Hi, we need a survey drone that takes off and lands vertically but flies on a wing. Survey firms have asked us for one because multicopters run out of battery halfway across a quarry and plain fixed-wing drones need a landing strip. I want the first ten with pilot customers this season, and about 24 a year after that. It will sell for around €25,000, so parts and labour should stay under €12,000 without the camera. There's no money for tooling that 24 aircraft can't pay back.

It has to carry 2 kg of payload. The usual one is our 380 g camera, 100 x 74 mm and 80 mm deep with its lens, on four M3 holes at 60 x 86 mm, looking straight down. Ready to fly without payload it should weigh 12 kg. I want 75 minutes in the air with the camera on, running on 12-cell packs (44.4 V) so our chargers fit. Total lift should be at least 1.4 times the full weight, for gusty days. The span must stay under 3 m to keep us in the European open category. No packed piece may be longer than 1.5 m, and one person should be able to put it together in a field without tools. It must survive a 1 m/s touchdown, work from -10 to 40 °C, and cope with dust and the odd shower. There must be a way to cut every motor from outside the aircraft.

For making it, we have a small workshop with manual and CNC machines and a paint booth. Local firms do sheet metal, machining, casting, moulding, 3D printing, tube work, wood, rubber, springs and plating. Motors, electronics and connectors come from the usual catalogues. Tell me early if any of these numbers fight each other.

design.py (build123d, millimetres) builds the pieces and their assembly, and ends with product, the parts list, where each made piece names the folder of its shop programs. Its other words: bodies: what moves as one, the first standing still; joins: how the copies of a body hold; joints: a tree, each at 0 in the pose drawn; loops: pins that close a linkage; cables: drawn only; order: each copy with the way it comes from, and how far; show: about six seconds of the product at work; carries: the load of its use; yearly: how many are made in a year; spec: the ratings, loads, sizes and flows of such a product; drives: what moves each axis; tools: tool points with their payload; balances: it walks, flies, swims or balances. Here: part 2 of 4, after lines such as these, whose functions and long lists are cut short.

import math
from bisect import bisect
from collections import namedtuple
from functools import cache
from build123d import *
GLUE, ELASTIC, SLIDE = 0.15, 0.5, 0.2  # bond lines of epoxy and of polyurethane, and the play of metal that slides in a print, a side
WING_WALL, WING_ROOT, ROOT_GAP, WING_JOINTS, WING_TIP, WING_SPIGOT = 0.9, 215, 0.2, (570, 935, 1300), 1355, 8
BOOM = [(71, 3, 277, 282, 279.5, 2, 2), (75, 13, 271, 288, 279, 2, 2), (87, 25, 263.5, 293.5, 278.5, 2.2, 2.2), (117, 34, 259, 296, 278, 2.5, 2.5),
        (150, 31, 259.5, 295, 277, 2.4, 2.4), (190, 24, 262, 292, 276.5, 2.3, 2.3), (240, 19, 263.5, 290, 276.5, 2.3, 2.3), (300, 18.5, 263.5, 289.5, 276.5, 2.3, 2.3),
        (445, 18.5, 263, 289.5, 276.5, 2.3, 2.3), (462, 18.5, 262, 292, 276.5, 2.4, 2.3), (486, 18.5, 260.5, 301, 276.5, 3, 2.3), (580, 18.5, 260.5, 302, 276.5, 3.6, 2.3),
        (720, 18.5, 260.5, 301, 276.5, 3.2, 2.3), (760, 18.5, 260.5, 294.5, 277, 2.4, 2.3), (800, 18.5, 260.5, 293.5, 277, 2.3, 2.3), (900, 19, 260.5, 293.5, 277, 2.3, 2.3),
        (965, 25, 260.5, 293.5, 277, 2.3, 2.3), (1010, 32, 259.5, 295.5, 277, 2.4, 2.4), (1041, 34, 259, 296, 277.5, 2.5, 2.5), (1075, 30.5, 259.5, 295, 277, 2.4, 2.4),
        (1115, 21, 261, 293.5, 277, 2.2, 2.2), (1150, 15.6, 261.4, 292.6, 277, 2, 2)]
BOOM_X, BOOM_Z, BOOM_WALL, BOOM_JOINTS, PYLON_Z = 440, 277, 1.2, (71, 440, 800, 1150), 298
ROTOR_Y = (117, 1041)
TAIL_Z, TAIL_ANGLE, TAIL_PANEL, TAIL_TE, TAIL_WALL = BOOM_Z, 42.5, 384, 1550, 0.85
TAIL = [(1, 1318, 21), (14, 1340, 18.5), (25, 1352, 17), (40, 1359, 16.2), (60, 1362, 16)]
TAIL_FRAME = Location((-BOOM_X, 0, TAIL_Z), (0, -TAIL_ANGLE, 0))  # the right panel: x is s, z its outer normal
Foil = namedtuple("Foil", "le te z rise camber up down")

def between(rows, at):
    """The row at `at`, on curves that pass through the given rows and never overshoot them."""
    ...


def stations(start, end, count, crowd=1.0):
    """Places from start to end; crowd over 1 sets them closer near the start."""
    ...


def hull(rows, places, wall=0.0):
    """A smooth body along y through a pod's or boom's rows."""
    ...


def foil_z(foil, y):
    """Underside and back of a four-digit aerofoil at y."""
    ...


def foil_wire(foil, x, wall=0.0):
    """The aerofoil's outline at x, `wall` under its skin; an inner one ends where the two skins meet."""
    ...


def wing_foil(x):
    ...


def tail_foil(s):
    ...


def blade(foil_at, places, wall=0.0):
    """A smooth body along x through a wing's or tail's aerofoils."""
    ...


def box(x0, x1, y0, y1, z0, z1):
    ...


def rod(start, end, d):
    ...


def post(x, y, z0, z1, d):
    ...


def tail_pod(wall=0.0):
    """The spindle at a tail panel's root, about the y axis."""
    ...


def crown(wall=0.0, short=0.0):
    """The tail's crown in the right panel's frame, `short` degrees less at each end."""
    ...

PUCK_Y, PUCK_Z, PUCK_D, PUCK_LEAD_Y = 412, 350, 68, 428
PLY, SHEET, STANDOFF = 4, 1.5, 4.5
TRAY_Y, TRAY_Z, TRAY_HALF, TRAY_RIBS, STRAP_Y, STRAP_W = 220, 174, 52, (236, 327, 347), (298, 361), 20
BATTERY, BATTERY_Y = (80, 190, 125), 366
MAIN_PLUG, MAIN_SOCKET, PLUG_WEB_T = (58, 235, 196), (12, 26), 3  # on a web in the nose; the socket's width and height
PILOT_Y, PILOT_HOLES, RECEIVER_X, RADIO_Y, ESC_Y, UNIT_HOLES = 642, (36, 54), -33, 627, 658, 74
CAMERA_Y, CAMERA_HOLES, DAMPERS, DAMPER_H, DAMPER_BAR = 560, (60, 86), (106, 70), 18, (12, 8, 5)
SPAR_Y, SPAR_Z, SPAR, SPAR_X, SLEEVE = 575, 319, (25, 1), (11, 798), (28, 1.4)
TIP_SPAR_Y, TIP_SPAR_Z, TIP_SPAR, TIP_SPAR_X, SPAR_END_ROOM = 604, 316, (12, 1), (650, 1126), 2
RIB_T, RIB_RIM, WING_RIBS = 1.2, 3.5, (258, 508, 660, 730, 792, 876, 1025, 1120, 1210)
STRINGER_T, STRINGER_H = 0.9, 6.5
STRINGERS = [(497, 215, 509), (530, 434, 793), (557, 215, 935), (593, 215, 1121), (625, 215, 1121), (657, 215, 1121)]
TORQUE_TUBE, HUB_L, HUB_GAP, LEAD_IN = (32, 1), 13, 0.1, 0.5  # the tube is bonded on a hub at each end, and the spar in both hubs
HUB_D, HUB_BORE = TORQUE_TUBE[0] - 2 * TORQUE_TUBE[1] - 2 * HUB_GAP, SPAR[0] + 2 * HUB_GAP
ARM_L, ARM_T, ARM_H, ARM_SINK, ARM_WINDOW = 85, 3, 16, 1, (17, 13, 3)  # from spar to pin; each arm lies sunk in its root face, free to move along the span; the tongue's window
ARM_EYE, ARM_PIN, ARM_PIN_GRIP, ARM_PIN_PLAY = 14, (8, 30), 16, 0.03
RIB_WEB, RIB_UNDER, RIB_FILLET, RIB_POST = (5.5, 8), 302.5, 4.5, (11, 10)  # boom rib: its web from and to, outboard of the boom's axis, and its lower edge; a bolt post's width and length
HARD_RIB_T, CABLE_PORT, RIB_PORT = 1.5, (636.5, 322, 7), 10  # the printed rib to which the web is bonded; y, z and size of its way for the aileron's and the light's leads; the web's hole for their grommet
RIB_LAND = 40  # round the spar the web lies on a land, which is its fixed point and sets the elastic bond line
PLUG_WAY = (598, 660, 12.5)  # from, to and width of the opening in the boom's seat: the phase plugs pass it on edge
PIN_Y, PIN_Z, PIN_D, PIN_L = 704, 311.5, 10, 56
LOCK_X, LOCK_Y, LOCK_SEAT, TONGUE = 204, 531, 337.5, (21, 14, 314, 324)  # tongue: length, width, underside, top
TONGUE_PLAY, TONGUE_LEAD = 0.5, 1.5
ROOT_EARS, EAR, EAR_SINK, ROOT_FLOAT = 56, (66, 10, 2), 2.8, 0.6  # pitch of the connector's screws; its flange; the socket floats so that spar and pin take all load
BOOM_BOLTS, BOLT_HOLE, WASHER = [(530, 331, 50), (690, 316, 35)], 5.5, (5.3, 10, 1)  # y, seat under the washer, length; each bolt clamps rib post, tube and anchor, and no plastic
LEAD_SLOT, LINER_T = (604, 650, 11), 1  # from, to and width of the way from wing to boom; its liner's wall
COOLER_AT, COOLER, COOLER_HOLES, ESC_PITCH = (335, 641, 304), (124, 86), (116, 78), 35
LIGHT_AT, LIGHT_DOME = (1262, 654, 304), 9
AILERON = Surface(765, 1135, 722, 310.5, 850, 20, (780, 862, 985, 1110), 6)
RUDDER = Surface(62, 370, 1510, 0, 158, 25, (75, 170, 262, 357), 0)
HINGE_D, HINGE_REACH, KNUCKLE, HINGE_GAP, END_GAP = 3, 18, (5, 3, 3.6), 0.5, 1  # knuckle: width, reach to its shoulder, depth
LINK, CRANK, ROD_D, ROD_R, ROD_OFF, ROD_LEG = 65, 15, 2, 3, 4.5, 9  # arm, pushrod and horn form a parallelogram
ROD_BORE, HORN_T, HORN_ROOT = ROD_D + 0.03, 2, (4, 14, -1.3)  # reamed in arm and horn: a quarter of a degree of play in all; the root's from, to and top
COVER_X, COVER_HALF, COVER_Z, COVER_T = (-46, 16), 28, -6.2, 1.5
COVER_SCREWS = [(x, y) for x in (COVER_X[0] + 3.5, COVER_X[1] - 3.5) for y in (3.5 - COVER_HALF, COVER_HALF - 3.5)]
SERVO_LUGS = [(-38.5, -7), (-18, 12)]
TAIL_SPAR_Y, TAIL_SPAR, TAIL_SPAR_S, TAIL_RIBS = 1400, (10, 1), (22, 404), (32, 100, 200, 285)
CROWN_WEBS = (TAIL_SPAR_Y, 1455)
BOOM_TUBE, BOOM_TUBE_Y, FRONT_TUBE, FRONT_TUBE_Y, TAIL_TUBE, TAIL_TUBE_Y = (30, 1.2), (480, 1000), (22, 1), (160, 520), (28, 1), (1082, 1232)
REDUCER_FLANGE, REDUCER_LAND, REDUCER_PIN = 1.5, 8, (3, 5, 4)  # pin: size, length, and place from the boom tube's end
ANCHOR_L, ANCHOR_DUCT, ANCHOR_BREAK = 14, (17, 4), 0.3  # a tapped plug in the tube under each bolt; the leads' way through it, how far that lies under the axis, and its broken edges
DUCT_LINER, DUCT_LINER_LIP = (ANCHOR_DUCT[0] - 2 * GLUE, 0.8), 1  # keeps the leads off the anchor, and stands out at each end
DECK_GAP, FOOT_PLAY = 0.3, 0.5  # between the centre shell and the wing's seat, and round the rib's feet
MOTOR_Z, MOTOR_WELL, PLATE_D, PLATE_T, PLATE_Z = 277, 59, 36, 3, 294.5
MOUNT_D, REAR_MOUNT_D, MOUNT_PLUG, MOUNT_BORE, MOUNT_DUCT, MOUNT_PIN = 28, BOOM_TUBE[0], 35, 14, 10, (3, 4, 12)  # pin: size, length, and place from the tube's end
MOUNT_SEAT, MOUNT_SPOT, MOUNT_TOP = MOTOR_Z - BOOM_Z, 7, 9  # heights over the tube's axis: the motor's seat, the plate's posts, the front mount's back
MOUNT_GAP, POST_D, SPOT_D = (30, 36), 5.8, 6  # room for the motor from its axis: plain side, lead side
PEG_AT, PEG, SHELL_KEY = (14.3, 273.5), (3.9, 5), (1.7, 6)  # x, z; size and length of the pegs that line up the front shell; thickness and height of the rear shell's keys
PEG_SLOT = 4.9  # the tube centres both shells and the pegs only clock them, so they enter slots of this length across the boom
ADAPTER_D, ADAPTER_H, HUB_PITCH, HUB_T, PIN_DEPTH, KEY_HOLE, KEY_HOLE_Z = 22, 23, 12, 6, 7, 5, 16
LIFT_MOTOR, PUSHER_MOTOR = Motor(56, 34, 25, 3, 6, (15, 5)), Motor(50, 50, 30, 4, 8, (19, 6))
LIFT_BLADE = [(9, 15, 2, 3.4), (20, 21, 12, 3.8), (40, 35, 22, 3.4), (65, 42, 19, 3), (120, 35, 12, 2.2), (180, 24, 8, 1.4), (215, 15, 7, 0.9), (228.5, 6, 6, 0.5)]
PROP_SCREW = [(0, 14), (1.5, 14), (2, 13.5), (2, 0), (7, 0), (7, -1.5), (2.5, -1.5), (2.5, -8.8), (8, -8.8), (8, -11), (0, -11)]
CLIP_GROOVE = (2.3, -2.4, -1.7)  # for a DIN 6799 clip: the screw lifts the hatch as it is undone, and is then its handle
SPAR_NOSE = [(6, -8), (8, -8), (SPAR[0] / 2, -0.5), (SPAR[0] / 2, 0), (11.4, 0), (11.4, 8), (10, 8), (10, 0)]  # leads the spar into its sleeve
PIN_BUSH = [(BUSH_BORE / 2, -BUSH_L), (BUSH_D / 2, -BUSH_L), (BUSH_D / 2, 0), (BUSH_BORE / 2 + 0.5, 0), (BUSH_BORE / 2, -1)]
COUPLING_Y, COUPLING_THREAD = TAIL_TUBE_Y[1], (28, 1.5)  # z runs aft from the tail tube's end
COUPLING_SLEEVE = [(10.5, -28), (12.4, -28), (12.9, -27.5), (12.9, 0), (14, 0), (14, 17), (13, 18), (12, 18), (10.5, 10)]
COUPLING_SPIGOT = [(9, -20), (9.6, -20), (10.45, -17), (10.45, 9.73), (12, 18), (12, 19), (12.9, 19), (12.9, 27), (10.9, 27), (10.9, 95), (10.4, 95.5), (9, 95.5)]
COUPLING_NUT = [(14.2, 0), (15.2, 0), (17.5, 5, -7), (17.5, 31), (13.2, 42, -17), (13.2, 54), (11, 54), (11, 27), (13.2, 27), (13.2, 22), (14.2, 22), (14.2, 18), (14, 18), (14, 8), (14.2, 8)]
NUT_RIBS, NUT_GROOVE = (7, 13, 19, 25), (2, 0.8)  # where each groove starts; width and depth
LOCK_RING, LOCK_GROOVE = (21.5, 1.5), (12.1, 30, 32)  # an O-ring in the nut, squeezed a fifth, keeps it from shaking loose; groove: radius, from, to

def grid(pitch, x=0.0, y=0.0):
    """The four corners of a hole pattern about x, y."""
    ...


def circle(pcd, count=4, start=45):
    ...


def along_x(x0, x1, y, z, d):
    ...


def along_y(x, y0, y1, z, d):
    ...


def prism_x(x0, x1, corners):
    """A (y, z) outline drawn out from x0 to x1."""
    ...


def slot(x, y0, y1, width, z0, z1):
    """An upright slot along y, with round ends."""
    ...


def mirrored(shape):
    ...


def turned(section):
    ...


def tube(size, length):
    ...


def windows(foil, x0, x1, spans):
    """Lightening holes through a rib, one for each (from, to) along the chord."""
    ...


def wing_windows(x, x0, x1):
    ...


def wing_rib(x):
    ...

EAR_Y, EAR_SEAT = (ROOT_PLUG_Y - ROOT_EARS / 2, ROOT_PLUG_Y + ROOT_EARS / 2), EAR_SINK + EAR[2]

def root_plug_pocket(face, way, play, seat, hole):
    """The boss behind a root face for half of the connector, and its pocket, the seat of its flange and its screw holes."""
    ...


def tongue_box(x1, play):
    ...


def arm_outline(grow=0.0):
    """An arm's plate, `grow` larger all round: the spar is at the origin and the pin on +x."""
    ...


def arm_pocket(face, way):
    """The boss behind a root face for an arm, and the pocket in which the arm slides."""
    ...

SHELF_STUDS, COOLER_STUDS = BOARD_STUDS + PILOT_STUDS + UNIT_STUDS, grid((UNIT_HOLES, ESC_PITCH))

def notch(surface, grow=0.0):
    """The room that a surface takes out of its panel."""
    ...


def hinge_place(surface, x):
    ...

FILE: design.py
def hinge_sockets(surface, way):
    """The sockets of a surface's hinges in its panel (way -1) or in itself (way 1): bosses on webs, and their holes with a lead-in and a pocket for the knuckle."""
    wide, shoulder, deep = KNUCKLE
    bore, end = HINGE_D + 0.2, way * (HINGE_REACH - 1)
    boss = [along_y(0, 0, end, 0, bore + 2.4), box(-RIB_T / 2, RIB_T / 2, 0, end, -12, 12), box(-wide / 2 - 1.4, wide / 2 + 1.4, 0, way * (shoulder + 1.2), -12, 12)]
    hole = [along_y(0, 0, way * (HINGE_REACH + 0.5), 0, bore), box(-wide / 2 - SLIDE, wide / 2 + SLIDE, -way, way * shoulder, -deep / 2 - SLIDE, deep / 2 + SLIDE),
            Solid.make_cone(bore / 2 + 0.3, bore / 2 - 0.2, 1, Plane((0, way * shoulder, 0), z_dir=(0, way, 0)))]
    return [[hinge_place(surface, x) * shapes[0].fuse(*shapes[1:]) for x in surface.hinges] for shapes in (boss, hole)]


def surface_bay(surface):
    """What stays of a panel's room for a surface and its servo, and what is then cut."""
    s, at = surface, Pos(surface.horn, surface.y - LINK, surface.z)
    x0, x1 = COVER_X
    rim = box(x0 - 2, x1 + 2, -COVER_HALF - 2, COVER_HALF + 2, -16, COVER_Z + 1.5)
    bosses = [post(x, y, -16, 0, 6) for x, y in COVER_SCREWS]
    sockets, holes = hinge_sockets(s, -1)
    keep = [notch(s, 1.2), *sockets, *[at * k for k in (rim, *bosses)]]
    opening = box(x0 + 3, x1 - 3, 3 - COVER_HALF, COVER_HALF - 3, -16, COVER_Z + 2).cut(*bosses)
    cuts = [opening, box(x0 - 0.2, x1 + 0.2, -COVER_HALF - 0.2, COVER_HALF + 0.2, -16, COVER_Z), *[post(x, y, -10, 1, 1.7) for x, y in COVER_SCREWS]]
    return keep, [notch(s), *holes, *[at * c for c in cuts]]


def control_surface(surface, foil_at, wall):
    """A hollow surface with a bevelled nose, about its hinge line and horn; open at both ends for the powder."""
    s, home = surface, Pos(-surface.horn, -surface.y, -surface.z)
    x0, x1 = s.x0 - s.horn, s.x1 - s.horn

    def nose(back, past):
        tip, rake = HINGE_GAP + back, 11 * math.tan(math.radians(s.travel + 3))
        return prism_x(x0 - past, x1 + past, [(tip, 1), (tip + rake, 12), (120, 12), (120, -12), (tip + rake, -12), (tip, -1)])

    y0, y1, top = HORN_ROOT
    ribs = [box(x - 0.5, x + 0.5, -1, 20, -12, 12) for x in (x0 + 2, x1 - 2)]
    sockets, holes = ([home * shape for shape in shapes] for shapes in hinge_sockets(s, 1))
    with BuildPart() as part:
        add(home * blade(foil_at, stations(s.x0 - 2, s.x1 + 2, 6)) & nose(0, 0))
        add((home * blade(foil_at, stations(s.x0 - 3, s.x1 + 3, 6), wall) & nose(1.1, 1)).cut(*ribs, *sockets, box(-3, 3, -1, y1 + 3, -12, 12)), mode=Mode.SUBTRACT)
        add([*holes, box(-HORN_T / 2 - 0.1, HORN_T / 2 + 0.1, y0 - 0.1, y1 + 0.1, -12, top)], mode=Mode.SUBTRACT)
    return part.part


def make_left_aileron():
    return control_surface(AILERON, wing_foil, WING_WALL)


def make_right_aileron():
    return mirrored(make_left_aileron())


def make_right_ruddervator():
    return control_surface(RUDDER, tail_foil, TAIL_WALL)


def make_left_ruddervator():
    return mirrored(make_right_ruddervator())


def make_horn():
    """Lies flat: x runs aft from the hinge line, y up."""
    y0, y1, top = HORN_ROOT
    with BuildPart() as part:
        with BuildSketch():
            Polygon((y0, top), (y0, -7.5), (-2.5, -CRANK + 2), (2.2, -CRANK - 2.4), (y1, -7), (y1, top), align=None)
            with Locations((0, -CRANK)):
                Circle(3.4)
                Circle(ROD_BORE / 2, mode=Mode.SUBTRACT)
        extrude(amount=HORN_T)
    return part.part


def make_pushrod():
    with BuildPart() as part:
        with BuildLine() as path:
            FilletPolyline((-ROD_LEG, 0), (0, 0), (0, -LINK), (-ROD_LEG, -LINK), radius=ROD_R)
        with BuildSketch(Plane.YZ.offset(-ROD_LEG)):
            Circle(ROD_D / 2)
        sweep(path=path.line)
    return part.part


def make_servo_cover():
    """Carries the servo on two posts; the origin is on the servo's shaft, in the arm's plane."""
    x0, x1 = COVER_X
    outside = COVER_Z - COVER_T
    with BuildPart() as part:
        with BuildSketch(Plane.XY.offset(outside)):
            with Locations(((x0 + x1) / 2, 0)):
                RectangleRounded(x1 - x0, 2 * COVER_HALF, 3)
            RectangleRounded(3.4, 16, 1.2, mode=Mode.SUBTRACT)
            with Locations(*COVER_SCREWS):
                Circle(1.25, mode=Mode.SUBTRACT)
        extrude(amount=COVER_T)
        add([post(x, y, COVER_Z, -0.75, 5.6) for x, y in SERVO_LUGS])
        add([post(x, y, COVER_Z - 0.4, 0, 1.7) for x, y in SERVO_LUGS], mode=Mode.SUBTRACT)
        add(Pos(1, -12, outside) * (Solid.make_sphere(1).transform_geometry(Matrix([[7, 0, 0, 0], [0, 14, 0, 0], [0, 0, 9, 0]])) & box(-9, 9, -15, -0.1, -10, 0.5)))  # fairing ahead of the arm
    return part.part


def make_mirrored_servo_cover():
    return mirrored(make_servo_cover())


# ---------------------------------------------------------------- outer wings
def wing_spigot(x):
    return Solid.extrude(Face(foil_wire(wing_foil(x), x + 0.4, WING_WALL + GLUE)), (-WING_SPIGOT - 0.4, 0, 0))


def stringer(y, x0, x1):
    """A blade that hangs from the upper skin along the span."""
    edge = [(x, y - STRINGER_T / 2, foil_z(wing_foil(x), y)[1] - WING_WALL - STRINGER_H) for x in stations(x0, x1, 3)]
    return Solid.extrude(Face(Wire.make_polygon([*edge, (x1, edge[0][1], 350), (x0, edge[0][1], 350)])), (0, STRINGER_T, 0))


def wing_panel(x0, x1, keep=(), cuts=()):
    """A length of the port wing with its ribs, stringers and spar collars; outer ones plug into the one before."""
    ribs = [x for x in WING_RIBS if x0 < x < x1]
    stringers = [stringer(y, max(a, x0), min(b, x1 - WING_SPIGOT - 0.5)) for y, a, b in STRINGERS if a < x1 and b > x0]
    collars = [along_x(x - 3, x + 4, SPAR_Y, SPAR_Z, SPAR[0] + 3) for x in ribs if x < SPAR_X[1]]
    collars += [along_x(x - 3, x + 4, TIP_SPAR_Y, TIP_SPAR_Z, TIP_SPAR[0] + 3) for x in ribs if TIP_SPAR_X[0] < x < TIP_SPAR_X[1]]
    bores = [along_x(start - SPAR_END_ROOM, end + SPAR_END_ROOM, y, z, size[0] + 2 * SLIDE) for (start, end), y, z, size in ((SPAR_X, SPAR_Y, SPAR_Z, SPAR), (TIP_SPAR_X, TIP_SPAR_Y, TIP_SPAR_Z, TIP_SPAR))]
    room = blade(wing_foil, stations(x0 + 2, x1 + 1, 9), WING_WALL).cut(*map(wing_rib, ribs), *stringers, *collars)
    for shape in keep:
        room -= shape
    with BuildPart() as part:
        add(blade(wing_foil, stations(x0, x1, 9)))
        if x0 in WING_JOINTS:
            add(wing_spigot(x0).cut(notch(AILERON, 1.2 + GLUE)))
        add(room, mode=Mode.SUBTRACT)
        if x0 in WING_JOINTS:
            add(wing_windows(x0 + 3, x0 - WING_SPIGOT - 1, x0 + 3), mode=Mode.SUBTRACT)
        add([*bores, *cuts], mode=Mode.SUBTRACT)
    return part.part


def rib_back():
    """(y, z) along the boom rib's upper edge, a bond line under the skin."""
    foil, ends = wing_foil(BOOM_X + RIB_WEB[1]), (BOOM_BOLTS[0][0] - RIB_POST[1] / 2, BOOM_BOLTS[1][0] + RIB_POST[1] / 2)
    return [(y, round(foil_z(foil, y)[1] - WING_WALL - ELASTIC, 1)) for y in stations(*ends, 11)]


def hard_point():
    """What stays of the wing's room at the boom rib (a rib to bond it to, sockets for its posts, two webs from there to the root), and the rib's way in from below."""
    foil, (wide, long), back = wing_foil(BOOM_X), RIB_POST, rib_back()
    inner, outer = BOOM_X + RIB_WEB[0], BOOM_X + RIB_WEB[1] + ELASTIC
    hub, radius = inner - HUB_L - ELASTIC, TORQUE_TUBE[0] / 2 + SLIDE
    holes = [along_x(420, 460, *CABLE_PORT), along_x(420, 460, 712, 311, 7), *windows(foil, 420, 460, [(foil.le + 12, 516)])]
    keep = [box(inner, outer + HARD_RIB_T, 400, 800, 290, 350).cut(*holes), along_x(inner, outer + 6, SPAR_Y, SPAR_Z, SPAR[0] + 5)]
    ends = (back[0][0] - ELASTIC, back[-1][0] + ELASTIC)
    land = box(outer - ELASTIC + GLUE, outer + 1, SPAR_Y - RIB_LAND / 2, SPAR_Y + RIB_LAND / 2, 280, 350)
    cuts = [prism_x(inner - ELASTIC, outer, [(ends[0], 290), (ends[0], back[0][1] + 0.3), *[(y, z + 0.3) for y, z in back[1:-1]], (ends[1], back[-1][1] + 0.3), (ends[1], 290)]) - land,
            along_x(210, inner, SPAR_Y, SPAR_Z, 2 * radius), box(hub, inner, SPAR_Y - HUB_D / 2 - ELASTIC, SPAR_Y + HUB_D / 2 + ELASTIC, 290, SPAR_Z),
            box(inner - PLUG_WAY[2], inner, *PLUG_WAY[:2], 290, 308)]
    for y, seat, _ in BOOM_BOLTS:
        vents = [along_y(x, y - 2, y + 2, sum(foil_z(foil, y)) / 2, 8) for x in (246, 296, 384)]
        sides = (BOOM_X - wide / 2 - ELASTIC, y - long / 2 - ELASTIC, y + long / 2 + ELASTIC)
        keep += [box(sides[0] - RIB_T, outer, sides[1] - RIB_T, sides[2] + RIB_T, 290, 350), box(210, BOOM_X, y - RIB_T / 2, y + RIB_T / 2, 290, 350).cut(*vents)]
        cuts += [box(sides[0], inner, *sides[1:], 290, seat + ELASTIC), post(BOOM_X, y, seat, 346, WASHER[1] + 0.6)]
    return keep, cuts


@cache
def make_left_root_panel():
    root = WING_ROOT + ROOT_GAP
    x, y, z = COOLER_AT
    long, wide = COOLER
    bosses = [post(a, b, 295, z + 7, 6.5) for a, b in grid(COOLER_HOLES, x, y)]
    plug_boss, plug_cuts = root_plug_pocket(root, 1, GLUE, EAR_SEAT, 1.7)
    (arm_boss, arm_cuts), (rib_keep, rib_cuts) = arm_pocket(root, 1), hard_point()
    arch = [(b, foil_z(wing_foil(x), b)[1] - WING_WALL - STRINGER_H + 0.5) for b in stations(BOOM_BOLTS[0][0], BOOM_BOLTS[1][0], 7)]  # half a rib over the controllers
    keep = [arm_boss, along_x(210, 250, PIN_Y, PIN_Z, 14), *plug_boss, box(210, root + 9, LOCK_Y - 9, LOCK_Y + 9, 290, 350),
            box(x - long / 2 - 2, x + long / 2 + 2, y - wide / 2 - 2, y + wide / 2 + 2, 295, z + 1.5), *bosses, *rib_keep,
            prism_x(x, x + RIB_T, [*arch, (arch[-1][0], 350), (arch[0][0], 350)]), *[along_x(a - 3, a + 4, SPAR_Y, SPAR_Z, TORQUE_TUBE[0] + 2.8) for a in (WING_RIBS[0], x)]]
    cuts = [along_x(210, WING_ROOT + PIN_L / 2, PIN_Y, PIN_Z, PIN_D + 0.2), *plug_cuts, *arm_cuts,
            box(x - long / 2 - 0.2, x + long / 2 + 0.2, y - wide / 2 - 0.2, y + wide / 2 + 0.2, 295, z), *[post(a, b, 295, z + 8, 1.7) for a, b in grid(COOLER_HOLES, x, y)],
            box(x - long / 2 + 4, x + long / 2 - 4, y - wide / 2 + 4, y + wide / 2 - 4, 295, z + 2).cut(*bosses)]
    with BuildPart() as tongue:
        add(tongue_box(root + 2 * ARM_SINK + ARM_T + 1, 0))
        chamfer(tongue.faces().sort_by(Axis.X)[0].edges(), TONGUE_LEAD)
    with BuildPart() as part:
        add(wing_panel(root, WING_JOINTS[0], keep, cuts))
        add(tongue.part)
        add(post(LOCK_X, LOCK_Y, 310, 330, 5), mode=Mode.SUBTRACT)
        add(slot(BOOM_X, 477, 722, 21, PYLON_Z, 314) - blade(wing_foil, (425, 455), WING_WALL / 2))  # the boom's seat
        add(rib_cuts, mode=Mode.SUBTRACT)
    return part.part


@cache
def make_left_middle_panel():
    return wing_panel(*WING_JOINTS[:2], *surface_bay(AILERON))


@cache
def make_left_outer_panel():
    keep, cuts = surface_bay(AILERON)
    x, y, z = LIGHT_AT
    return wing_panel(*WING_JOINTS[1:], keep + [post(x, y, 295, z + 4, 18)], cuts + [post(x, y, 295, z + 1, 14.4) + post(x, y, 296, z + 5, 8.3)])


@cache
def make_left_wing_tip():
    x0 = WING_JOINTS[2]
    with BuildPart() as part:
        add(blade(wing_foil, stations(WING_TIP, x0, 10, 1.7)))
        add(wing_spigot(x0))
        add(windows(wing_foil(x0 + 22), x0 - WING_SPIGOT - 1, x0 + 22, [(698, 742)]), mode=Mode.SUBTRACT)
    return part.part


def make_right_root_panel():
    return mirrored(make_left_root_panel())


def make_right_middle_panel():
    return mirrored(make_left_middle_panel())


def make_right_outer_panel():
    return mirrored(make_left_outer_panel())


def make_right_wing_tip():
    return mirrored(make_left_wing_tip())


SLEEVE_L, TORQUE_TUBE_X = 2 * (WING_ROOT - ARM_SINK), (WING_ROOT + ROOT_GAP + ARM_SINK + ARM_T, BOOM_X + RIB_WEB[0])
RIB_FOOT_Z = BOOM_Z + 12  # the feet are cut to the boom tube from here


def rib_outline():
    """The boom rib's web and feet as (y, z)."""
    (front, _, _), (rear, _, _) = BOOM_BOLTS
    half = RIB_POST[1] / 2
    with BuildSketch() as outline:
        Polygon((front - half, RIB_FOOT_Z), (front + half, RIB_FOOT_Z), (front + half, RIB_UNDER), (rear - half, RIB_UNDER), (rear - half, RIB_FOOT_Z), (rear + half, RIB_FOOT_Z), *rib_back()[::-1], align=None)
        fillet(outline.vertices().filter_by_position(Axis.Y, RIB_UNDER - 1, RIB_UNDER + 1), RIB_FILLET)
    return outline.sketch


def hub(start, end, d, bore=0.0):
    """(radius, z) of a hub with a lead-in on its free end."""
    back = end - math.copysign(LEAD_IN, end - start)
    return [(bore / 2, start), (d / 2, start), (d / 2, back), (d / 2 - LEAD_IN, end), (bore / 2, end)]


def make_left_boom_rib():
    """It stands on the boom tube with two hollow feet, and its hub takes the spar and the torque tube."""
    (inner, outer), (wide, long), (port_y, port_z, _) = RIB_WEB, RIB_POST, CABLE_PORT
    boss = Pos(0, SPAR_Y, SPAR_Z) * Rot(Y=90) * turned(hub(inner, inner - HUB_L, HUB_D))
    web = Plane.YZ.offset(inner) * rib_outline()
    with BuildPart() as part:
        extrude(web, amount=outer - inner, dir=(1, 0, 0))
        add([boss, *[box(inner - wide, inner, y - long / 2, y + long / 2, RIB_FOOT_Z, seat) for y, seat, _ in BOOM_BOLTS]])
        add([along_x(-20, 20, SPAR_Y, SPAR_Z, HUB_BORE), along_x(-20, 20, port_y, port_z, RIB_PORT), along_y(0, *BOOM_TUBE_Y, BOOM_Z, BOOM_TUBE[0])], mode=Mode.SUBTRACT)
        add([post(0, y, BOOM_Z, seat + 1, BOLT_HOLE) for y, seat, _ in BOOM_BOLTS], mode=Mode.SUBTRACT)
    return part.part


def make_right_boom_rib():
    return mirrored(make_left_boom_rib())


def make_torque_tube():
    return tube(TORQUE_TUBE, TORQUE_TUBE_X[1] - TORQUE_TUBE_X[0])


Arm = namedtuple("Arm", "hub bore eye")  # the hub's outside and bore, and the pin's hole
WING_ARM, STUB_ARM = Arm(HUB_D, HUB_BORE, ARM_PIN[0]), Arm(TORQUE_TUBE[0], SLEEVE[0] + 2 * HUB_GAP, ARM_PIN[0] + ARM_PIN_PLAY)


def arm(size):
    """z runs from the face that looks across the root joint."""
    outline, bosses = arm_outline(), [turned(hub(ARM_T, ARM_H, size.hub)), Pos(X=ARM_L) * turned(hub(ARM_T, ARM_H, ARM_EYE))]
    with BuildPart() as part:
        extrude(outline, amount=ARM_T, dir=(0, 0, 1))
        add(bosses)
        with BuildSketch():
            with Locations((SPAR_Y - LOCK_Y, 0)):
                RectangleRounded(*ARM_WINDOW)
        extrude(amount=ARM_T, mode=Mode.SUBTRACT)
        for x, d in ((0, size.bore), (ARM_L, size.eye)):
            with Locations(Pos(X=x) * Rot(X=180)):
                CounterSinkHole(d / 2, d / 2 + LEAD_IN, counter_sink_angle=90)
    return part.part


def make_wing_arm():
    return arm(WING_ARM)


def make_stub_arm():
    return arm(STUB_ARM)


def make_spar_sleeve():
    return tube(SLEEVE, SLEEVE_L)


def make_main_spar():
    return tube(SPAR, SPAR_X[1] - SPAR_X[0])

def make_spar_nose():
    return turned(SPAR_NOSE)


def make_pin_bush():
    return turned(PIN_BUSH)


def make_tip_spar():
    return tube(TIP_SPAR, TIP_SPAR_X[1] - TIP_SPAR_X[0])


INCIDENCE_PIN = [(0, PIN_L), (PIN_D / 2 - 1.2, PIN_L), (PIN_D / 2, PIN_L - 3), (PIN_D / 2, 0), (0, 0)]


def make_incidence_pin():
    return turned(INCIDENCE_PIN)


def make_cooling_plate():
    with BuildPart() as part:
        with BuildSketch():
            RectangleRounded(*COOLER, 3)
            for places, d in ((grid(COOLER_HOLES), 2.5), (COOLER_STUDS, 4.2)):
                with Locations(*places):
                    Circle(d / 2, mode=Mode.SUBTRACT)
        extrude(amount=SHEET)
    return part.part


# ---------------------------------------------------------------- booms
def boom_collars(*places):
    """Collars on the tube, and the ports through which their epoxy is pressed in from below."""
    return [box(-35, 35, y - 4, y + 4, 250, 310) for y in places], [post(0, y, 250, BOOM_Z, 2.5) for y in places]


def boom_shell(outer, room, keep, cuts, pegs=()):
    """A length of a boom, bored for both tubes; its pegs or keys line it up with the next."""
    with BuildPart() as part:
        add(hull(BOOM, outer))
        add(hull(BOOM, room, BOOM_WALL).cut(*keep), mode=Mode.SUBTRACT)
        add([along_y(0, *FRONT_TUBE_Y, BOOM_Z, FRONT_TUBE[0] + 2 * GLUE), along_y(0, BOOM_TUBE_Y[0] - REDUCER_FLANGE - 1, TAIL_TUBE_Y[0] + 0.5, BOOM_Z, BOOM_TUBE[0] + 2 * GLUE), *cuts], mode=Mode.SUBTRACT)
        if pegs:
            add(pegs)
    return part.part


def shell_pegs(y0, y1, play=0.0):
    """The front joint's pegs, or with `play` the holes in line with them that let the powder past the collars."""
    return [along_y(side * PEG_AT[0], y0, y1, PEG_AT[1], PEG[0] + 2 * play) for side in (1, -1)]


def peg_slots(y0, y1):
    """Where the front joint's pegs enter the centre shell."""
    with BuildSketch(Plane.XZ.offset(-y0)) as slots:
        with Locations(PEG_AT, (-PEG_AT[0], PEG_AT[1])):
            SlotOverall(PEG_SLOT, PEG[0] + 2 * GLUE)
    return [Solid.extrude(face, (0, y1 - y0, 0)) for face in slots.sketch.faces()]


def shell_keys(y0, y1, play=0.0):
    """The rear joint's keys beside the tube, or with `play` their ways."""
    inner, (thick, high) = BOOM_TUBE[0] / 2 + 2 * GLUE, SHELL_KEY
    return [box(side * (inner - 8 * play), side * (inner + thick + play), y0, y1, BOOM_Z - high / 2 - play, BOOM_Z + high / 2 + play) for side in (1, -1)]


def motor_housing(y, way):
    """The well and decks round a lift motor and its mount, and their holes; the leads leave toward `way` along y. No screw clamps the shell."""
    bay = MOUNT_GAP[1]
    keep = [post(0, y, 250, MOTOR_Z + 2.4, MOTOR_WELL + 3), box(-9.5, 9.5, y, y + way * (bay + 1.5), 250, MOTOR_Z), post(0, y, PLATE_Z - 2, 300, PLATE_D + 4),
            *[box(x - 0.7, x + 0.7, y - 30, y + 30, MOTOR_Z, 300) for x in (16.5, -16.5)]]
    cuts = [post(0, y, 250, MOTOR_Z + 1, MOTOR_WELL), box(-8, 8, y, y + way * bay, 250, MOTOR_Z + 1), post(0, y, PLATE_Z - 0.2, 300, PLATE_D + 0.4),
            *[post(a, y + b, MOTOR_Z, 300, POST_D + 0.4) for a, b in circle(LIFT_MOTOR.pcd)], along_x(-18, 18, y + 22, 285, 5)]
    return keep, cuts


def make_front_boom_shell():
    y0, y1 = BOOM_JOINTS[:2]
    keep, cuts = motor_housing(ROTOR_Y[0], 1)
    collars, ports = boom_collars(FRONT_TUBE_Y[0] + 4, 240, 335)
    start = ROTOR_Y[0] - MOUNT_NOSE - 1
    cuts += [along_y(0, start, y1 + 1, BOOM_Z, MOUNT_D + 2 * GLUE) & box(-20, 20, start, y1 + 1, MOTOR_Z - 0.3, BOOM_Z + MOUNT_TOP + 0.3),  # the mount's way in
             along_y(0, start, FRONT_TUBE_Y[0] + 1, BOOM_Z, FRONT_TUBE[0] + 2 * GLUE), *shell_pegs(FRONT_TUBE_Y[0] - 1, y1 - 20, GLUE)]
    return boom_shell(stations(y0, y1, 26, 1.9), stations(y0 + 7, y1 - 6, 22, 1.6), keep + collars, cuts + ports, shell_pegs(y1 - PEG[1], y1 + PEG[1]))


def make_centre_boom_shell():
    (y0, y1), bolts, deck = BOOM_JOINTS[1:3], [y for y, _, _ in BOOM_BOLTS], PYLON_Z - DECK_GAP
    half, long = RIB_WEB[1] + FOOT_PLAY, RIB_POST[1] / 2 + FOOT_PLAY
    collars, ports = boom_collars(bolts[0] + long + 3, bolts[1] - long - 3)
    keep = [box(-30, 30, y0, y1, deck - 1.5, 310), *collars]
    cuts = [box(-30, 30, y0, y1, deck, 310), slot(0, *LEAD_SLOT, BOOM_Z, 310), *[box(-half, half, y - long, y + long, BOOM_Z, 310) for y in bolts],
            *peg_slots(y0 - 1, y0 + 12), *shell_keys(y1 - PEG[1] - 1, y1 + 1, GLUE), *ports, *boom_collars(y0 + 4, y1 - 4)[1]]
    return boom_shell(stations(y0, y1, 46), stations(y0, y1, 46)[1:-1], keep, cuts)


def make_rear_boom_shell():
    y0, y1 = BOOM_JOINTS[2:]
    keep, cuts = motor_housing(ROTOR_Y[1], -1)
    collars, ports = boom_collars(900, BOOM_TUBE_Y[1] - 5, TAIL_TUBE_Y[0] + 5)
    cuts += [along_y(0, TAIL_TUBE_Y[0], y1 + 1, BOOM_Z, TAIL_TUBE[0] + 2 * GLUE)]
    return boom_shell(stations(y0, y1, 22), stations(y0 + 6, y1 - 30, 20), keep + collars, cuts + ports, shell_keys(y0 - PEG[1], y0 + PEG[1]))


# Motor mounts: z runs aft from the motor's axis, and y down
MOUNT_NOSE, MOUNT_HEAD, MOUNT_NECK, MOUNT_TAIL = 15, 18, 24, 30  # the front mount's head, ahead of the motor's axis and behind it; where its neck begins; the plug for the tail tube
MOUNT_ENDS = (FRONT_TUBE_Y[0] - ROTOR_Y[0], BOOM_TUBE_Y[1] - ROTOR_Y[1], TAIL_TUBE_Y[0] - ROTOR_Y[1])  # the shoulders on which the tubes stop
MOUNT_PIN_Y = (FRONT_TUBE_Y[0] + MOUNT_PIN[2], BOOM_TUBE_Y[1] - MOUNT_PIN[2])


def tube_plug(size, shoulder, length):
    """(radius, z) of a plug that is bonded into a tube, from its chamfered end to the shoulder."""
    radius, end = size[0] / 2 - size[1] - 0.1, shoulder + length
    return [(radius - 0.5, end), (radius, end - math.copysign(1, length)), (radius, shoulder)]


FRONT_PLUG, REAR_PLUG, TAIL_TUBE_PLUG = tube_plug(FRONT_TUBE, MOUNT_ENDS[0], MOUNT_PLUG), tube_plug(BOOM_TUBE, MOUNT_ENDS[1], -MOUNT_PLUG), tube_plug(TAIL_TUBE, MOUNT_ENDS[2], MOUNT_TAIL)
TAIL_BORE, PLUG_BORE = (22, MOUNT_GAP[0] + 5), (22, MOUNT_ENDS[1] - 2)  # size and floor of the bores in the rear mount's plugs
FRONT_MOUNT = [(0, MOUNT_GAP[0]), (MOUNT_BORE / 2, MOUNT_GAP[0]), (MOUNT_BORE / 2, FRONT_PLUG[0][1]), *FRONT_PLUG, (FRONT_TUBE[0] / 2, MOUNT_ENDS[0]), (FRONT_TUBE[0] / 2, MOUNT_NECK),
               (MOUNT_D / 2, MOUNT_HEAD), (MOUNT_D / 2, 1 - MOUNT_NOSE), (MOUNT_D / 2 - 1, -MOUNT_NOSE), (0, -MOUNT_NOSE)]
REAR_MOUNT = [(MOUNT_DUCT / 2, -MOUNT_GAP[0]), (MOUNT_BORE / 2, -MOUNT_GAP[0]), (MOUNT_BORE / 2, PLUG_BORE[1]), (PLUG_BORE[0] / 2, PLUG_BORE[1]), (PLUG_BORE[0] / 2, REAR_PLUG[0][1]), *REAR_PLUG,
              (REAR_MOUNT_D / 2, MOUNT_ENDS[1]), (REAR_MOUNT_D / 2, MOUNT_ENDS[2]), *TAIL_TUBE_PLUG[::-1], (TAIL_BORE[0] / 2, TAIL_TUBE_PLUG[0][1]), (TAIL_BORE[0] / 2, TAIL_BORE[1]), (MOUNT_DUCT / 2, TAIL_BORE[1])]


def motor_mount(section, gap, pin, top=None):
    """A turned bar, cut away below for the motor; the plate's posts stand in spot faces round the screw holes."""
    with BuildPart() as part:
        add(turned(section))
        add(box(-20, 20, -MOUNT_SEAT, 20, *gap), mode=Mode.SUBTRACT)
        if top:
            add(box(-20, 20, -20, -top, -MOUNT_NOSE - 1, MOUNT_NECK), mode=Mode.SUBTRACT)
        for x, z in circle(LIFT_MOTOR.pcd):
            add([along_y(x, -20, 0, z, 3.4), along_y(x, -20, -MOUNT_SPOT, z, SPOT_D)], mode=Mode.SUBTRACT)
        add(along_y(0, 0, 20, pin, MOUNT_PIN[0]), mode=Mode.SUBTRACT)
    return part.part


def make_front_motor_mount():
    return motor_mount(FRONT_MOUNT, (-MOUNT_GAP[0], MOUNT_GAP[1]), MOUNT_PIN_Y[0] - ROTOR_Y[0], MOUNT_TOP)


def make_rear_motor_mount():
    return motor_mount(REAR_MOUNT, (-MOUNT_GAP[1], MOUNT_GAP[0]), MOUNT_PIN_Y[1] - ROTOR_Y[1])


REDUCER_PIN_Y = BOOM_TUBE_Y[0] + REDUCER_PIN[2]
TUBE_SLOT = (LEAD_SLOT[0] - BOOM_TUBE_Y[0], LEAD_SLOT[1] - BOOM_TUBE_Y[0], LEAD_SLOT[2])  # from, to and width, along the tube


def make_boom_tube():
    z0, z1, width = TUBE_SLOT
    with BuildPart() as part:
        add(tube(BOOM_TUBE, BOOM_TUBE_Y[1] - BOOM_TUBE_Y[0]))
        with BuildSketch(Plane.XZ):
            with Locations((0, (z0 + z1) / 2)):
                SlotOverall(z1 - z0, width, rotation=90)
        extrude(amount=BOOM_TUBE[0], mode=Mode.SUBTRACT)
        add([along_y(0, 0, BOOM_TUBE[0], y - BOOM_TUBE_Y[0], MOUNT_PIN[0]) for y in (REDUCER_PIN_Y, MOUNT_PIN_Y[1])], mode=Mode.SUBTRACT)
        add([along_y(0, 0, -BOOM_TUBE[0], y - BOOM_TUBE_Y[0], BOLT_HOLE) for y, _, _ in BOOM_BOLTS], mode=Mode.SUBTRACT)
    return part.part


def make_front_tube():
    with BuildPart() as part:
        add(tube(FRONT_TUBE, FRONT_TUBE_Y[1] - FRONT_TUBE_Y[0]))
        add([along_y(0, 0, FRONT_TUBE[0], y - FRONT_TUBE_Y[0], MOUNT_PIN[0]) for y in (MOUNT_PIN_Y[0], REDUCER_PIN_Y)], mode=Mode.SUBTRACT)
    return part.part


# Reducer: z runs aft from the boom tube's end; the front tube stops on its lip
PLUG_R, REDUCER_BORE, REDUCER_FLOOR = REAR_PLUG[1][0], FRONT_TUBE[0] / 2 + HUB_GAP, FRONT_TUBE_Y[1] - BOOM_TUBE_Y[0]
REDUCER_END, REDUCER_WAIST, REDUCER_LIP = REDUCER_FLOOR + 1.5, REDUCER_BORE + 1.2, FRONT_TUBE[0] / 2 - FRONT_TUBE[1]
REDUCER = [(REDUCER_LIP, REDUCER_END), *tube_plug(BOOM_TUBE, 0, REDUCER_END), (BOOM_TUBE[0] / 2, 0), (BOOM_TUBE[0] / 2, -REDUCER_FLANGE),
           (REDUCER_BORE + LEAD_IN, -REDUCER_FLANGE), (REDUCER_BORE, LEAD_IN - REDUCER_FLANGE), (REDUCER_BORE, REDUCER_FLOOR), (REDUCER_LIP, REDUCER_FLOOR)]


def make_reducer():
    with BuildPart() as part:
        add(turned(REDUCER))
        with BuildSketch(Plane.XZ):
            with Locations((REDUCER_WAIST, REDUCER_LAND)):
                Rectangle(3, REDUCER_END - 2 * REDUCER_LAND, align=Align.MIN)
        revolve(axis=Axis.Z, mode=Mode.SUBTRACT)
        add(along_y(0, 0, BOOM_TUBE[0], REDUCER_PIN[2], REDUCER_PIN[0]), mode=Mode.SUBTRACT)
    return part.part


ANCHOR = [(0, ANCHOR_L), *tube_plug(BOOM_TUBE, 0, ANCHOR_L), (0, 0)]


def make_boom_anchor():
    """z runs aft, and y down."""
    duct, drop = ANCHOR_DUCT
    with BuildPart() as part:
        add(turned(ANCHOR))
        for place in (Pos(0, drop, ANCHOR_L), Pos(0, drop, 0) * Rot(X=180)):
            with Locations(place):
                CounterSinkHole(duct / 2, duct / 2 + ANCHOR_BREAK, counter_sink_angle=90)
        add(along_y(0, -BOOM_TUBE[0], 0, ANCHOR_L / 2, 5), mode=Mode.SUBTRACT)
    return part.part


def make_duct_liner():
    return tube(DUCT_LINER, ANCHOR_L + 2 * DUCT_LINER_LIP)


def make_lead_liner():
    """Keeps the leads off the edges of the boom tube's slot, and keys the tube to its shell."""
    y0, y1, width = LEAD_SLOT
    with BuildPart() as part:
        with BuildSketch(Plane.XY.offset(BOOM_Z)):
            with Locations((0, (y0 + y1) / 2)):
                SlotOverall(y1 - y0 - 2 * GLUE, width - 2 * GLUE, rotation=90)
                SlotOverall(y1 - y0 - 2 * (GLUE + LINER_T), width - 2 * (GLUE + LINER_T), rotation=90, mode=Mode.SUBTRACT)
        extrude(amount=PYLON_Z - DECK_GAP - BOOM_Z)
        add(along_y(0, y0, y1, BOOM_Z, BOOM_TUBE[0] - 2 * BOOM_TUBE[1] - 0.6), mode=Mode.SUBTRACT)
    return part.part


def make_tail_tube():
    return tube(TAIL_TUBE, TAIL_TUBE_Y[1] - TAIL_TUBE_Y[0])


MOTOR_PLATE = [(0, PLATE_T), (PLATE_D / 2 - 1, PLATE_T), (PLATE_D / 2, PLATE_T - 1), (PLATE_D / 2, 0), (0, 0)]
COUNTERSINK, POST_H = 6.8, PLATE_Z - BOOM_Z - MOUNT_SPOT


def make_motor_plate():
    """Its four posts stand on the mount, so that the motor's screws clamp metal only."""
    with BuildPart() as part:
        add(turned(MOTOR_PLATE))
        with BuildSketch():
            with Locations(*circle(LIFT_MOTOR.pcd)):
                Circle(POST_D / 2)
        extrude(amount=-POST_H)
        with Locations(*[(x, y, PLATE_T) for x, y in circle(LIFT_MOTOR.pcd)]):
            CounterSinkHole(1.7, COUNTERSINK / 2, counter_sink_angle=90)
    return part.part


ADAPTER = [(0, ADAPTER_H), (ADAPTER_D / 2 - 0.5, ADAPTER_H), (ADAPTER_D / 2, ADAPTER_H - 0.5), (ADAPTER_D / 2, 0), (0, 0)]
ADAPTER_FLOOR, ADAPTER_THREAD, ADAPTER_PILOT = 3.5, 10, 2.5  # under the screw heads; depth of M4; depth of the motor's pilot
ADAPTER_COUNTERBORE = 6  # DIN 74-2 for M3 cap screws, which leaves a millimetre of wall beside the M4 thread


def make_adapter():
    """z runs from the motor's bell to the propeller."""
    with BuildPart() as part:
        add(turned(ADAPTER))
        with Locations(*[(0, y, ADAPTER_H) for y in (HUB_PITCH / 2, -HUB_PITCH / 2)]):
            CounterBoreHole(1.7, ADAPTER_COUNTERBORE / 2, ADAPTER_H - ADAPTER_FLOOR)
        add([post(x, 0, ADAPTER_H - PIN_DEPTH - 1, ADAPTER_H, 3) for x in (HUB_PITCH / 2, -HUB_PITCH / 2)], mode=Mode.SUBTRACT)
        add([post(0, 0, ADAPTER_H - ADAPTER_THREAD, ADAPTER_H, 4), post(0, 0, 0, ADAPTER_H, 3.3), post(0, 0, 0, ADAPTER_PILOT, LIFT_MOTOR.shaft)], mode=Mode.SUBTRACT)
        add([along_y(0, y, 2 * y, KEY_HOLE_Z, KEY_HOLE) for y in (HUB_PITCH / 2, -HUB_PITCH / 2)], mode=Mode.SUBTRACT)
    return part.part


def make_propeller_screw():
    return turned(PROP_SCREW)


# ---------------------------------------------------------------- tail
def make_coupling_sleeve():
    return turned(COUPLING_SLEEVE)


def make_coupling_spigot():
    return turned(COUPLING_SPIGOT)


def make_coupling_nut():
    width, depth = NUT_GROOVE
    rim = max(corner[0] for corner in COUPLING_NUT)
    with BuildPart() as part:
        add(turned(COUPLING_NUT))
        with BuildSketch(Plane.XZ):
            with Locations(*[(rim, z + width / 2) for z in NUT_RIBS]):
                Rectangle(2 * depth, width)
            with Locations(LOCK_GROOVE[:2]):
                Rectangle(2, LOCK_GROOVE[2] - LOCK_GROOVE[1], align=(Align.MAX, Align.MIN))
        revolve(axis=Axis.Z, mode=Mode.SUBTRACT)
    return part.part


TAIL_WINDOWS = [(1372, 1391), (1410, 1494)]
SOCKET_END = COUPLING_Y + max(z for _, z in COUPLING_SPIGOT)


def tail_spar_bore():
    return along_x(TAIL_SPAR_S[0] - 1, TAIL_SPAR_S[1] + SPAR_END_ROOM, TAIL_SPAR_Y, 0, TAIL_SPAR[0] + 2 * SLIDE)


@cache
def make_right_tail_panel():
    """The panel with its root spindle, standing as on the aircraft, about the boom's axis."""
    keep, cuts = surface_bay(RUDDER)
    root = TAIL[-1][0] - 5
    keep += [box(s, s + RIB_T, 1300, 1560, -15, 15).cut(*windows(tail_foil(s), s - 1, s + 3, TAIL_WINDOWS)) for s in TAIL_RIBS]
    keep += [along_x(s - 3, s + 4, TAIL_SPAR_Y, 0, TAIL_SPAR[0] + 2.6) for s in TAIL_RIBS]
    socket = along_y(0, 1290, SOCKET_END + 2, 0, 30)
    with BuildPart() as panel:
        add(blade(tail_foil, stations(TAIL[0][0], TAIL[-1][0], 8)))
        add(blade(tail_foil, (TAIL[-1][0], TAIL_PANEL)))
        add(tail_pod())
        add(tail_pod(TAIL_WALL + 0.3) - socket, mode=Mode.SUBTRACT)
        add(blade(tail_foil, stations(8, root, 7), TAIL_WALL).cut(socket, *keep), mode=Mode.SUBTRACT)
        add(blade(tail_foil, (TAIL[-1][0] + 0.5, TAIL_PANEL + 1), TAIL_WALL).cut(*keep), mode=Mode.SUBTRACT)
        add([*cuts, tail_spar_bore(), *windows(tail_foil(root), root - 1, root + 7, TAIL_WINDOWS), along_y(0, 1290, SOCKET_END, 0, 22.1), along_y(0, 1290, SOCKET_END + 4, 0, 18)], mode=Mode.SUBTRACT)
    with BuildPart() as part:
        add(Rot(Y=-TAIL_ANGLE) * panel.part)
    return part.part


def make_left_tail_panel():
    return mirrored(make_right_tail_panel())


def make_tail_crown():
    foil = tail_foil(TAIL_PANEL)
    plug = blade(tail_foil, (TAIL_PANEL - WING_SPIGOT, TAIL_PANEL + 0.5), TAIL_WALL + GLUE) - box(370, 390, RUDDER.y - 7.2, 1560, -9, 9)
    collar = along_x(TAIL_PANEL - 1, TAIL_SPAR_S[1] + SPAR_END_ROOM + 1.5, TAIL_SPAR_Y, 0, 17)
    holes = [tail_spar_bore(), *windows(foil, TAIL_PANEL - WING_SPIGOT - 1, TAIL_PANEL + 4, TAIL_WINDOWS)]

    def both_ends(*shapes):
        return [end for shape in shapes for end in (TAIL_FRAME * shape, (TAIL_FRAME * shape).mirror(Plane.YZ))]

    with BuildPart() as part:
        add(TAIL_FRAME * crown())
        add(both_ends(plug))
        add((TAIL_FRAME * crown(TAIL_WALL, 0.5)).cut(*both_ends(collar), *[box(-200, 200, y - RIB_T / 2, y + RIB_T / 2, 500, 620) for y in CROWN_WEBS]), mode=Mode.SUBTRACT)
        add(both_ends(*holes), mode=Mode.SUBTRACT)
    return part.part


def make_tail_spar():
    return tube(TAIL_SPAR, TAIL_SPAR_S[1] - TAIL_SPAR_S[0])


# ---------------------------------------------------------------- bought parts
def bought(*solids, less=()):
    with BuildPart() as part:
        add(list(solids))
        if less:
            add(list(less), mode=Mode.SUBTRACT)
    return part.part


def case(length, width, height, corner=2):
    """A unit's housing, standing on z = 0."""
    with BuildPart() as part:
        Box(length, width, height, align=(Align.CENTER, Align.CENTER, Align.MIN))
        fillet(part.edges().filter_by(Axis.Z), corner)
    return part.part


def screw(d, length, head):
    """head: (radius, z) from under its rim to its top."""
    with BuildPart() as part:
        add(turned([(0, -length), (d * 0.4, -length), (d / 2, d * 0.12 - length), (d / 2, head[0][1]), *[p for p in head if p[0] > d / 2], (0, head[-1][1])]))
        with BuildSketch(Plane.XY.offset(head[-1][1])):
            RegularPolygon(d * 0.36, 6)
        extrude(amount=-d * 0.35, mode=Mode.SUBTRACT)
    return part.part


def cap_screw(d, length):
    radius = {3: 2.75, 4: 3.5}[d]
    return screw(d, length, [(radius, 0), (radius, d * 0.9), (radius - d * 0.09, d)])


def button_screw(d, length):
    return screw(d, length, [(d * 0.95, 0), (d * 0.95, d * 0.08), (d * 0.8, d * 0.33), (d * 0.52, d * 0.55)])


def countersunk_screw(length):
    return screw(3, length, [(1.5, -1.86), (3.36, 0)])


def tapping_screw():
    with BuildPart() as part:
        add(turned([(0, -6.5), (0.2, -6.5), (1.1, -4.74), (1.1, 0), (2.1, 0), (2.1, 1.06), (1.4, 1.83), (0, 1.83)]))
        add([box(-1, 1, -0.25, 0.25, 0.9, 2), box(-0.25, 0.25, -1, 1, 0.9, 2)], mode=Mode.SUBTRACT)
    return part.part


def ring(bore, outside, z0, z1):
    return turned([(bore / 2, z0), (outside / 2, z0), (outside / 2, z1), (bore / 2, z1)])


def dowel(d, length):
    return turned([(0, 0), (0.4 * d, 0), (d / 2, 0.1 * d), (d / 2, length - 0.1 * d), (0.4 * d, length), (0, length)])


def o_ring():
    with BuildPart() as part:
        Torus(sum(LOCK_RING) / 2, LOCK_RING[1] / 2)
    return part.part


def e_clip():
    return bought(ring(CLIP_GROOVE[0], 6, 0, 0.6), less=[box(0, 4, -0.95, 0.95, -1, 1)])


def shoulder_screw():
    shoulder = EAR[2] + 0.2
    return bought(screw(3, shoulder + 4, [(3.75, 0), (3.75, 1.6), (3.35, 2)]), post(0, 0, -shoulder, 0, 4))


def thin_nut():
    with BuildPart() as part:
        with BuildSketch():
            RegularPolygon(6.5, 6, major_radius=False)
            Circle(4, mode=Mode.SUBTRACT)
        extrude(amount=4)
    return part.part


# Outrunners: z runs from the base to the propeller; twelve teeth and fourteen magnets
def bearing_seats(m):
    return 3, m.length - 7 - m.bearing[1]


def motor_stator(m, outlet):
    """outlet: the boss that holds the three leads clear of the turning can."""
    outside, width = m.bearing
    tips = m.d / 2 - 4.3
    with BuildPart() as part:
        add([post(0, 0, 0, 6, m.d - 10), outlet, post(0, 0, 6, m.length - 7, outside + 4)])
        with BuildSketch(Plane.XY.offset(10.5)):
            Circle(tips)
            Circle(tips - 1.3, mode=Mode.SUBTRACT)
            with PolarLocations(tips, 12, 15):
                Rectangle(5, 2, mode=Mode.SUBTRACT)
            with PolarLocations(tips / 2, 12):
                Rectangle(tips - 1, 3)
            Circle(outside / 2 + 4)
        extrude(amount=m.length - 20)
        add([post(0, 0, 0.6, m.length, outside - 2.5), post(0, 0, 0.6, 3 + width, outside), post(0, 0, bearing_seats(m)[1], m.length, outside), *[post(x, y, 0, 6, m.screw) for x, y in circle(m.pcd)]], mode=Mode.SUBTRACT)
    return part.part


def motor_winding(m):
    inner, outer = m.bearing[0] / 2 + 4.6, m.d / 2 - 6.1
    coil = box(inner, outer, -inner / 4, inner / 4, 8, m.length - 7) - box(0, 40, -1.5, 1.5, 10.5, m.length - 9.5)
    return bought(ring(2 * inner - 2, 2 * inner + 2, 8, 9.5), *[Rot(Z=30 * k) * coil for k in range(12)])


def motor_magnets(m):
    with BuildPart() as part:
        add(ring(m.d - 3, m.d, 7, m.length - 5))
        with BuildSketch(Plane.XY.offset(10.5)):
            with PolarLocations(m.d / 2 - 2.5, 14):
                Rectangle(2.8, m.d / 7)
        extrude(amount=m.length - 20)
    return part.part


def motor_bell(m, nose, holes=()):
    top, collar = m.length, m.shaft + 2.5
    spokes = [post(x, y, top - 6, top + 1, m.d / 5) for x, y in circle(m.d * 0.68, 6, 0)]
    disc = turned([(0, top - 7), (collar / 2, top - 7), (collar / 2, top - 5), (11, top - 5), (13, top - 3), (m.d / 2 - 2, top - 3), (m.d / 2 - 2, top - 5), (m.d / 2, top - 5), (m.d / 2, top - 1), (m.d / 2 - 1, top), (0, top)])
    return bought(disc, post(0, 0, 1, 3, collar), post(0, 0, 3, top, m.shaft), *nose, less=[*spokes, *holes])


def propeller(rows, hub, holes):
    """Pulls toward +z when it turns clockwise, seen from there."""
    def section(r):
        chord, pitch, thick = between(rows, r)
        return foil_wire(Foil(-0.4 * chord, 0.6 * chord, 0, 0, 0.03 * chord, thick / 2, thick / 2), r).rotate(Axis.X, -pitch)

    tip = rows[-1][0]
    one = Solid.make_loft([section(rows[0][0] + (tip - rows[0][0]) * (1 - math.cos(a)) / 2) for a in (0, *stations(0.4, 2.85, 13), math.pi)])
    return bought(post(0, 0, -hub / 2, hub / 2, 25), one, Rot(Z=180) * one, less=holes)


def lift_propeller():
    return propeller(LIFT_BLADE, HUB_T, [post(0, 0, -9, 9, 4.05), *[post(x, 0, -9, 9, 3.05) for x in (HUB_PITCH / 2, -HUB_PITCH / 2)]])


def servo_case():
    lugs = [box(x - 3.5, x + 3.5, y - 4, y + 3.5, -0.75, 0.75) for x, y in SERVO_LUGS]
    return bought(box(-35, -5, -22, 8, -5, 5), *lugs, less=[along_x(-10, -4, 0, 0, 5.05), *[post(x, y, -1, 1, 2.4) for x, y in SERVO_LUGS]])


def servo_arm():
    return bought(along_x(-10, -1, 0, 0, 5), along_x(-1, 1, 0, 0, 7.5), box(-1, 1, -2.6, 2.6, -CRANK, 0), along_x(-1, 1, 0, -CRANK, 6), less=[along_x(-2, 2, 0, -CRANK, ROD_BORE)])


def hinge_half(way):
    """A hinge point's fork with its pin (way -1) or its tongue (way 1); the barbs on the shanks are left off."""
    wide, shoulder, deep = KNUCKLE
    root, tip = way * (deep / 2 + 0.3), way * (HINGE_REACH - 3)
    shank = [box(-wide / 2, wide / 2, root, way * shoulder, -deep / 2, deep / 2), along_y(0, root, tip, 0, HINGE_D), Solid.make_cone(HINGE_D / 2, 0.6, 3, Plane((0, tip, 0), z_dir=(0, way, 0)))]
    cheeks = [shape for x0, x1 in ([(-1, 1)] if way > 0 else [(-wide / 2, -1.05), (1.05, wide / 2)]) for shape in (along_x(x0, x1, 0, 0, deep), box(x0, x1, 0, root, -deep / 2, deep / 2))]
    return bought(*shank, *cheeks, less=[along_x(-2, 2, 0, 0, 1.05)]) if way > 0 else bought(*shank, *cheeks, along_x(-2, 2, 0, 0, 1))


def isolator():
    """Two tapped bars, joined by four loops of wire rope."""
    long, wide, high = DAMPER_BAR
    bars = [box(-long / 2, long / 2, -wide / 2, wide / 2, z, z + high) for z in (0, DAMPER_H - high)]
    loop = Solid.make_torus((DAMPER_H - high) / 2, 0.5, Plane.YZ) & box(-1, 1, 0, 10, -10, 10)
    loops = [Rot(Z=turn) * Pos(x, wide / 2 - 1, DAMPER_H / 2) * loop for turn in (0, 180) for x in (long / 3, -long / 3)]
    return bought(*bars, *loops, less=[post(0, 0, -1, DAMPER_H + 1, 3)])


def battery_socket():
    (wide, high) = MAIN_SOCKET
    return bought(box(-wide / 2, wide / 2, -10, 18, -high / 2, high / 2), box(-wide / 2 - 2, wide / 2 + 2, -3, 0, -high / 2 - 3, high / 2 + 3), less=[box(-4, 4, -11, 0, -11, 11)])


def lugged_unit(length, height):
    lugs = box(-UNIT_HOLES / 2 - 4, UNIT_HOLES / 2 + 4, -4.5, 4.5, STANDOFF, STANDOFF + 2)
    return bought(case(length, 30, height), lugs, less=[post(x, 0, 0, 9, 3.2) for x in (UNIT_HOLES / 2, -UNIT_HOLES / 2)])


ESC_HALF, PHASE_Z, PHASE_PLUG, LEAD_PLUG_X = 33, 12.7, (16, 20, 8), 48  # the controller's end; its phase socket's height and plug; where the tail lead parts, from the plate's middle


def phase_nose(grip=0.0):
    """The keyed nose of a phase plug, which enters toward -x."""
    half = 2 + grip
    return prism_x(-6, 0, [(-8, -half), (8, -half), (8, 0.5), (6.5, half), (-8, half)])


def speed_controller():
    return bought(lugged_unit(2 * ESC_HALF, 14), box(ESC_HALF - 12, ESC_HALF, -11, 11, 0, 17), less=[Pos(ESC_HALF, 0, PHASE_Z) * phase_nose()])


def phase_plug():
    long, wide, high = PHASE_PLUG
    return bought(box(0, long, -wide / 2, wide / 2, -high / 2, high / 2), phase_nose(0.02))


def lead_plug(male):
    """Half of the plug in the tail servo's lead; it mates along x."""
    nose = prism_x(-6, 0, [(-3.5, 3), (3.5, 3), (3.5, 5), (2.5, 6), (-3.5, 6)])
    return bought(box(0, 8, -4.5, 4.5, 2, 7), nose) if male else bought(box(-12, 0, -5, 5, 0, 7.5), less=[nose])


def autopilot():
    return bought(case(44, 62, 2, 3), case(42, 44, 12), case(38, 38, 20, 4), less=[post(x, y, -1, 3, 3.2) for x, y in grid(PILOT_HOLES)])


def survey_camera():
    """z runs down from its back."""
    lugs = [box(x - 5, x + 5, y * 0.8, y * 1.12, STANDOFF, STANDOFF + 2) for x, y in grid(CAMERA_HOLES)]
    return bought(case(100, 74, 42, 5), post(0, 0, 42, 79, 60), *lugs, less=[post(0, 0, 76, 80, 48), *[post(x, y, 0, 9, 3.2) for x, y in grid(CAMERA_HOLES)]])


def battery():
    with BuildPart() as part:
        Box(*BATTERY, align=(Align.CENTER, Align.CENTER, Align.MIN))
        fillet(part.edges(), 3)
    return part.part


def strap():
    """It goes once round pack and tray, and its end laps back over the top and down one side."""
    wide, high = BATTERY[0], BATTERY[2] + PLY
    with BuildPart() as part:
        with BuildSketch(Plane.XZ):
            RectangleRounded(wide + 3, high + 3, 1.6)
            with Locations((-0.75, high / 2 + 3)):
                RectangleRounded(wide + 4.5, 80, 3, align=(Align.CENTER, Align.MAX))
            Rectangle(wide, high, mode=Mode.SUBTRACT)
        extrude(amount=STRAP_W / 2, both=True)
    return part.part


def puck():
    with BuildPart() as part:
        with BuildSketch(Plane.XZ) as section:
            Polygon((0, 0), (PUCK_D / 2 - 8, 0), (PUCK_D / 2, 5), (PUCK_D / 2, 14), (0, 15.5), align=None)
            fillet(section.vertices().group_by(Axis.X)[-1], 3.5)
        revolve(axis=Axis.Z)
        add(Pos(0, 6 - PUCK_D / 2, 0.5) * case(16, 15, 6))  # its plug's housing
        add([box(side * (PUCK_D / 2 - 1.5), side * PUCK_D, -4.5, 4.5, 7, 12) for side in (1, -1)], mode=Mode.SUBTRACT)  # the windows of its status light
    return part.part


def wing_lock():
    with BuildPart() as part:
        with BuildSketch(Plane.XY.offset(2.5)):
            SlotOverall(36, 13, rotation=90)
        extrude(amount=4.5)
        fillet(part.edges().group_by(Axis.Z)[-1], 3)
        add([post(0, 0, 0, 2.5, 8), post(0, 0, -20, 0, 4)])
    return part.part


def aerial(knees, d, tip):
    """A hinged aerial that screws onto its socket; knees: (y, z) of each hinge and of its end."""
    points = [Vector(0, y, z) for y, z in knees]
    links = [rod(a, b, d) for a, b in zip(points, points[1:-1])]
    last = points[-1] - points[-2]
    whip = Solid.make_cone(d / 2, tip / 2, last.length, Plane(points[-2], z_dir=last))
    hinges = [along_x(-d / 2 - 0.3, d / 2 + 0.3, p.Y, p.Z, d + 0.8) for p in points[:-1]]
    return bought(post(0, 0, knees[0][1], -1.5, 9.5), *hinges, *links, whip, less=[post(0, 0, -7, 0, 6.35)])
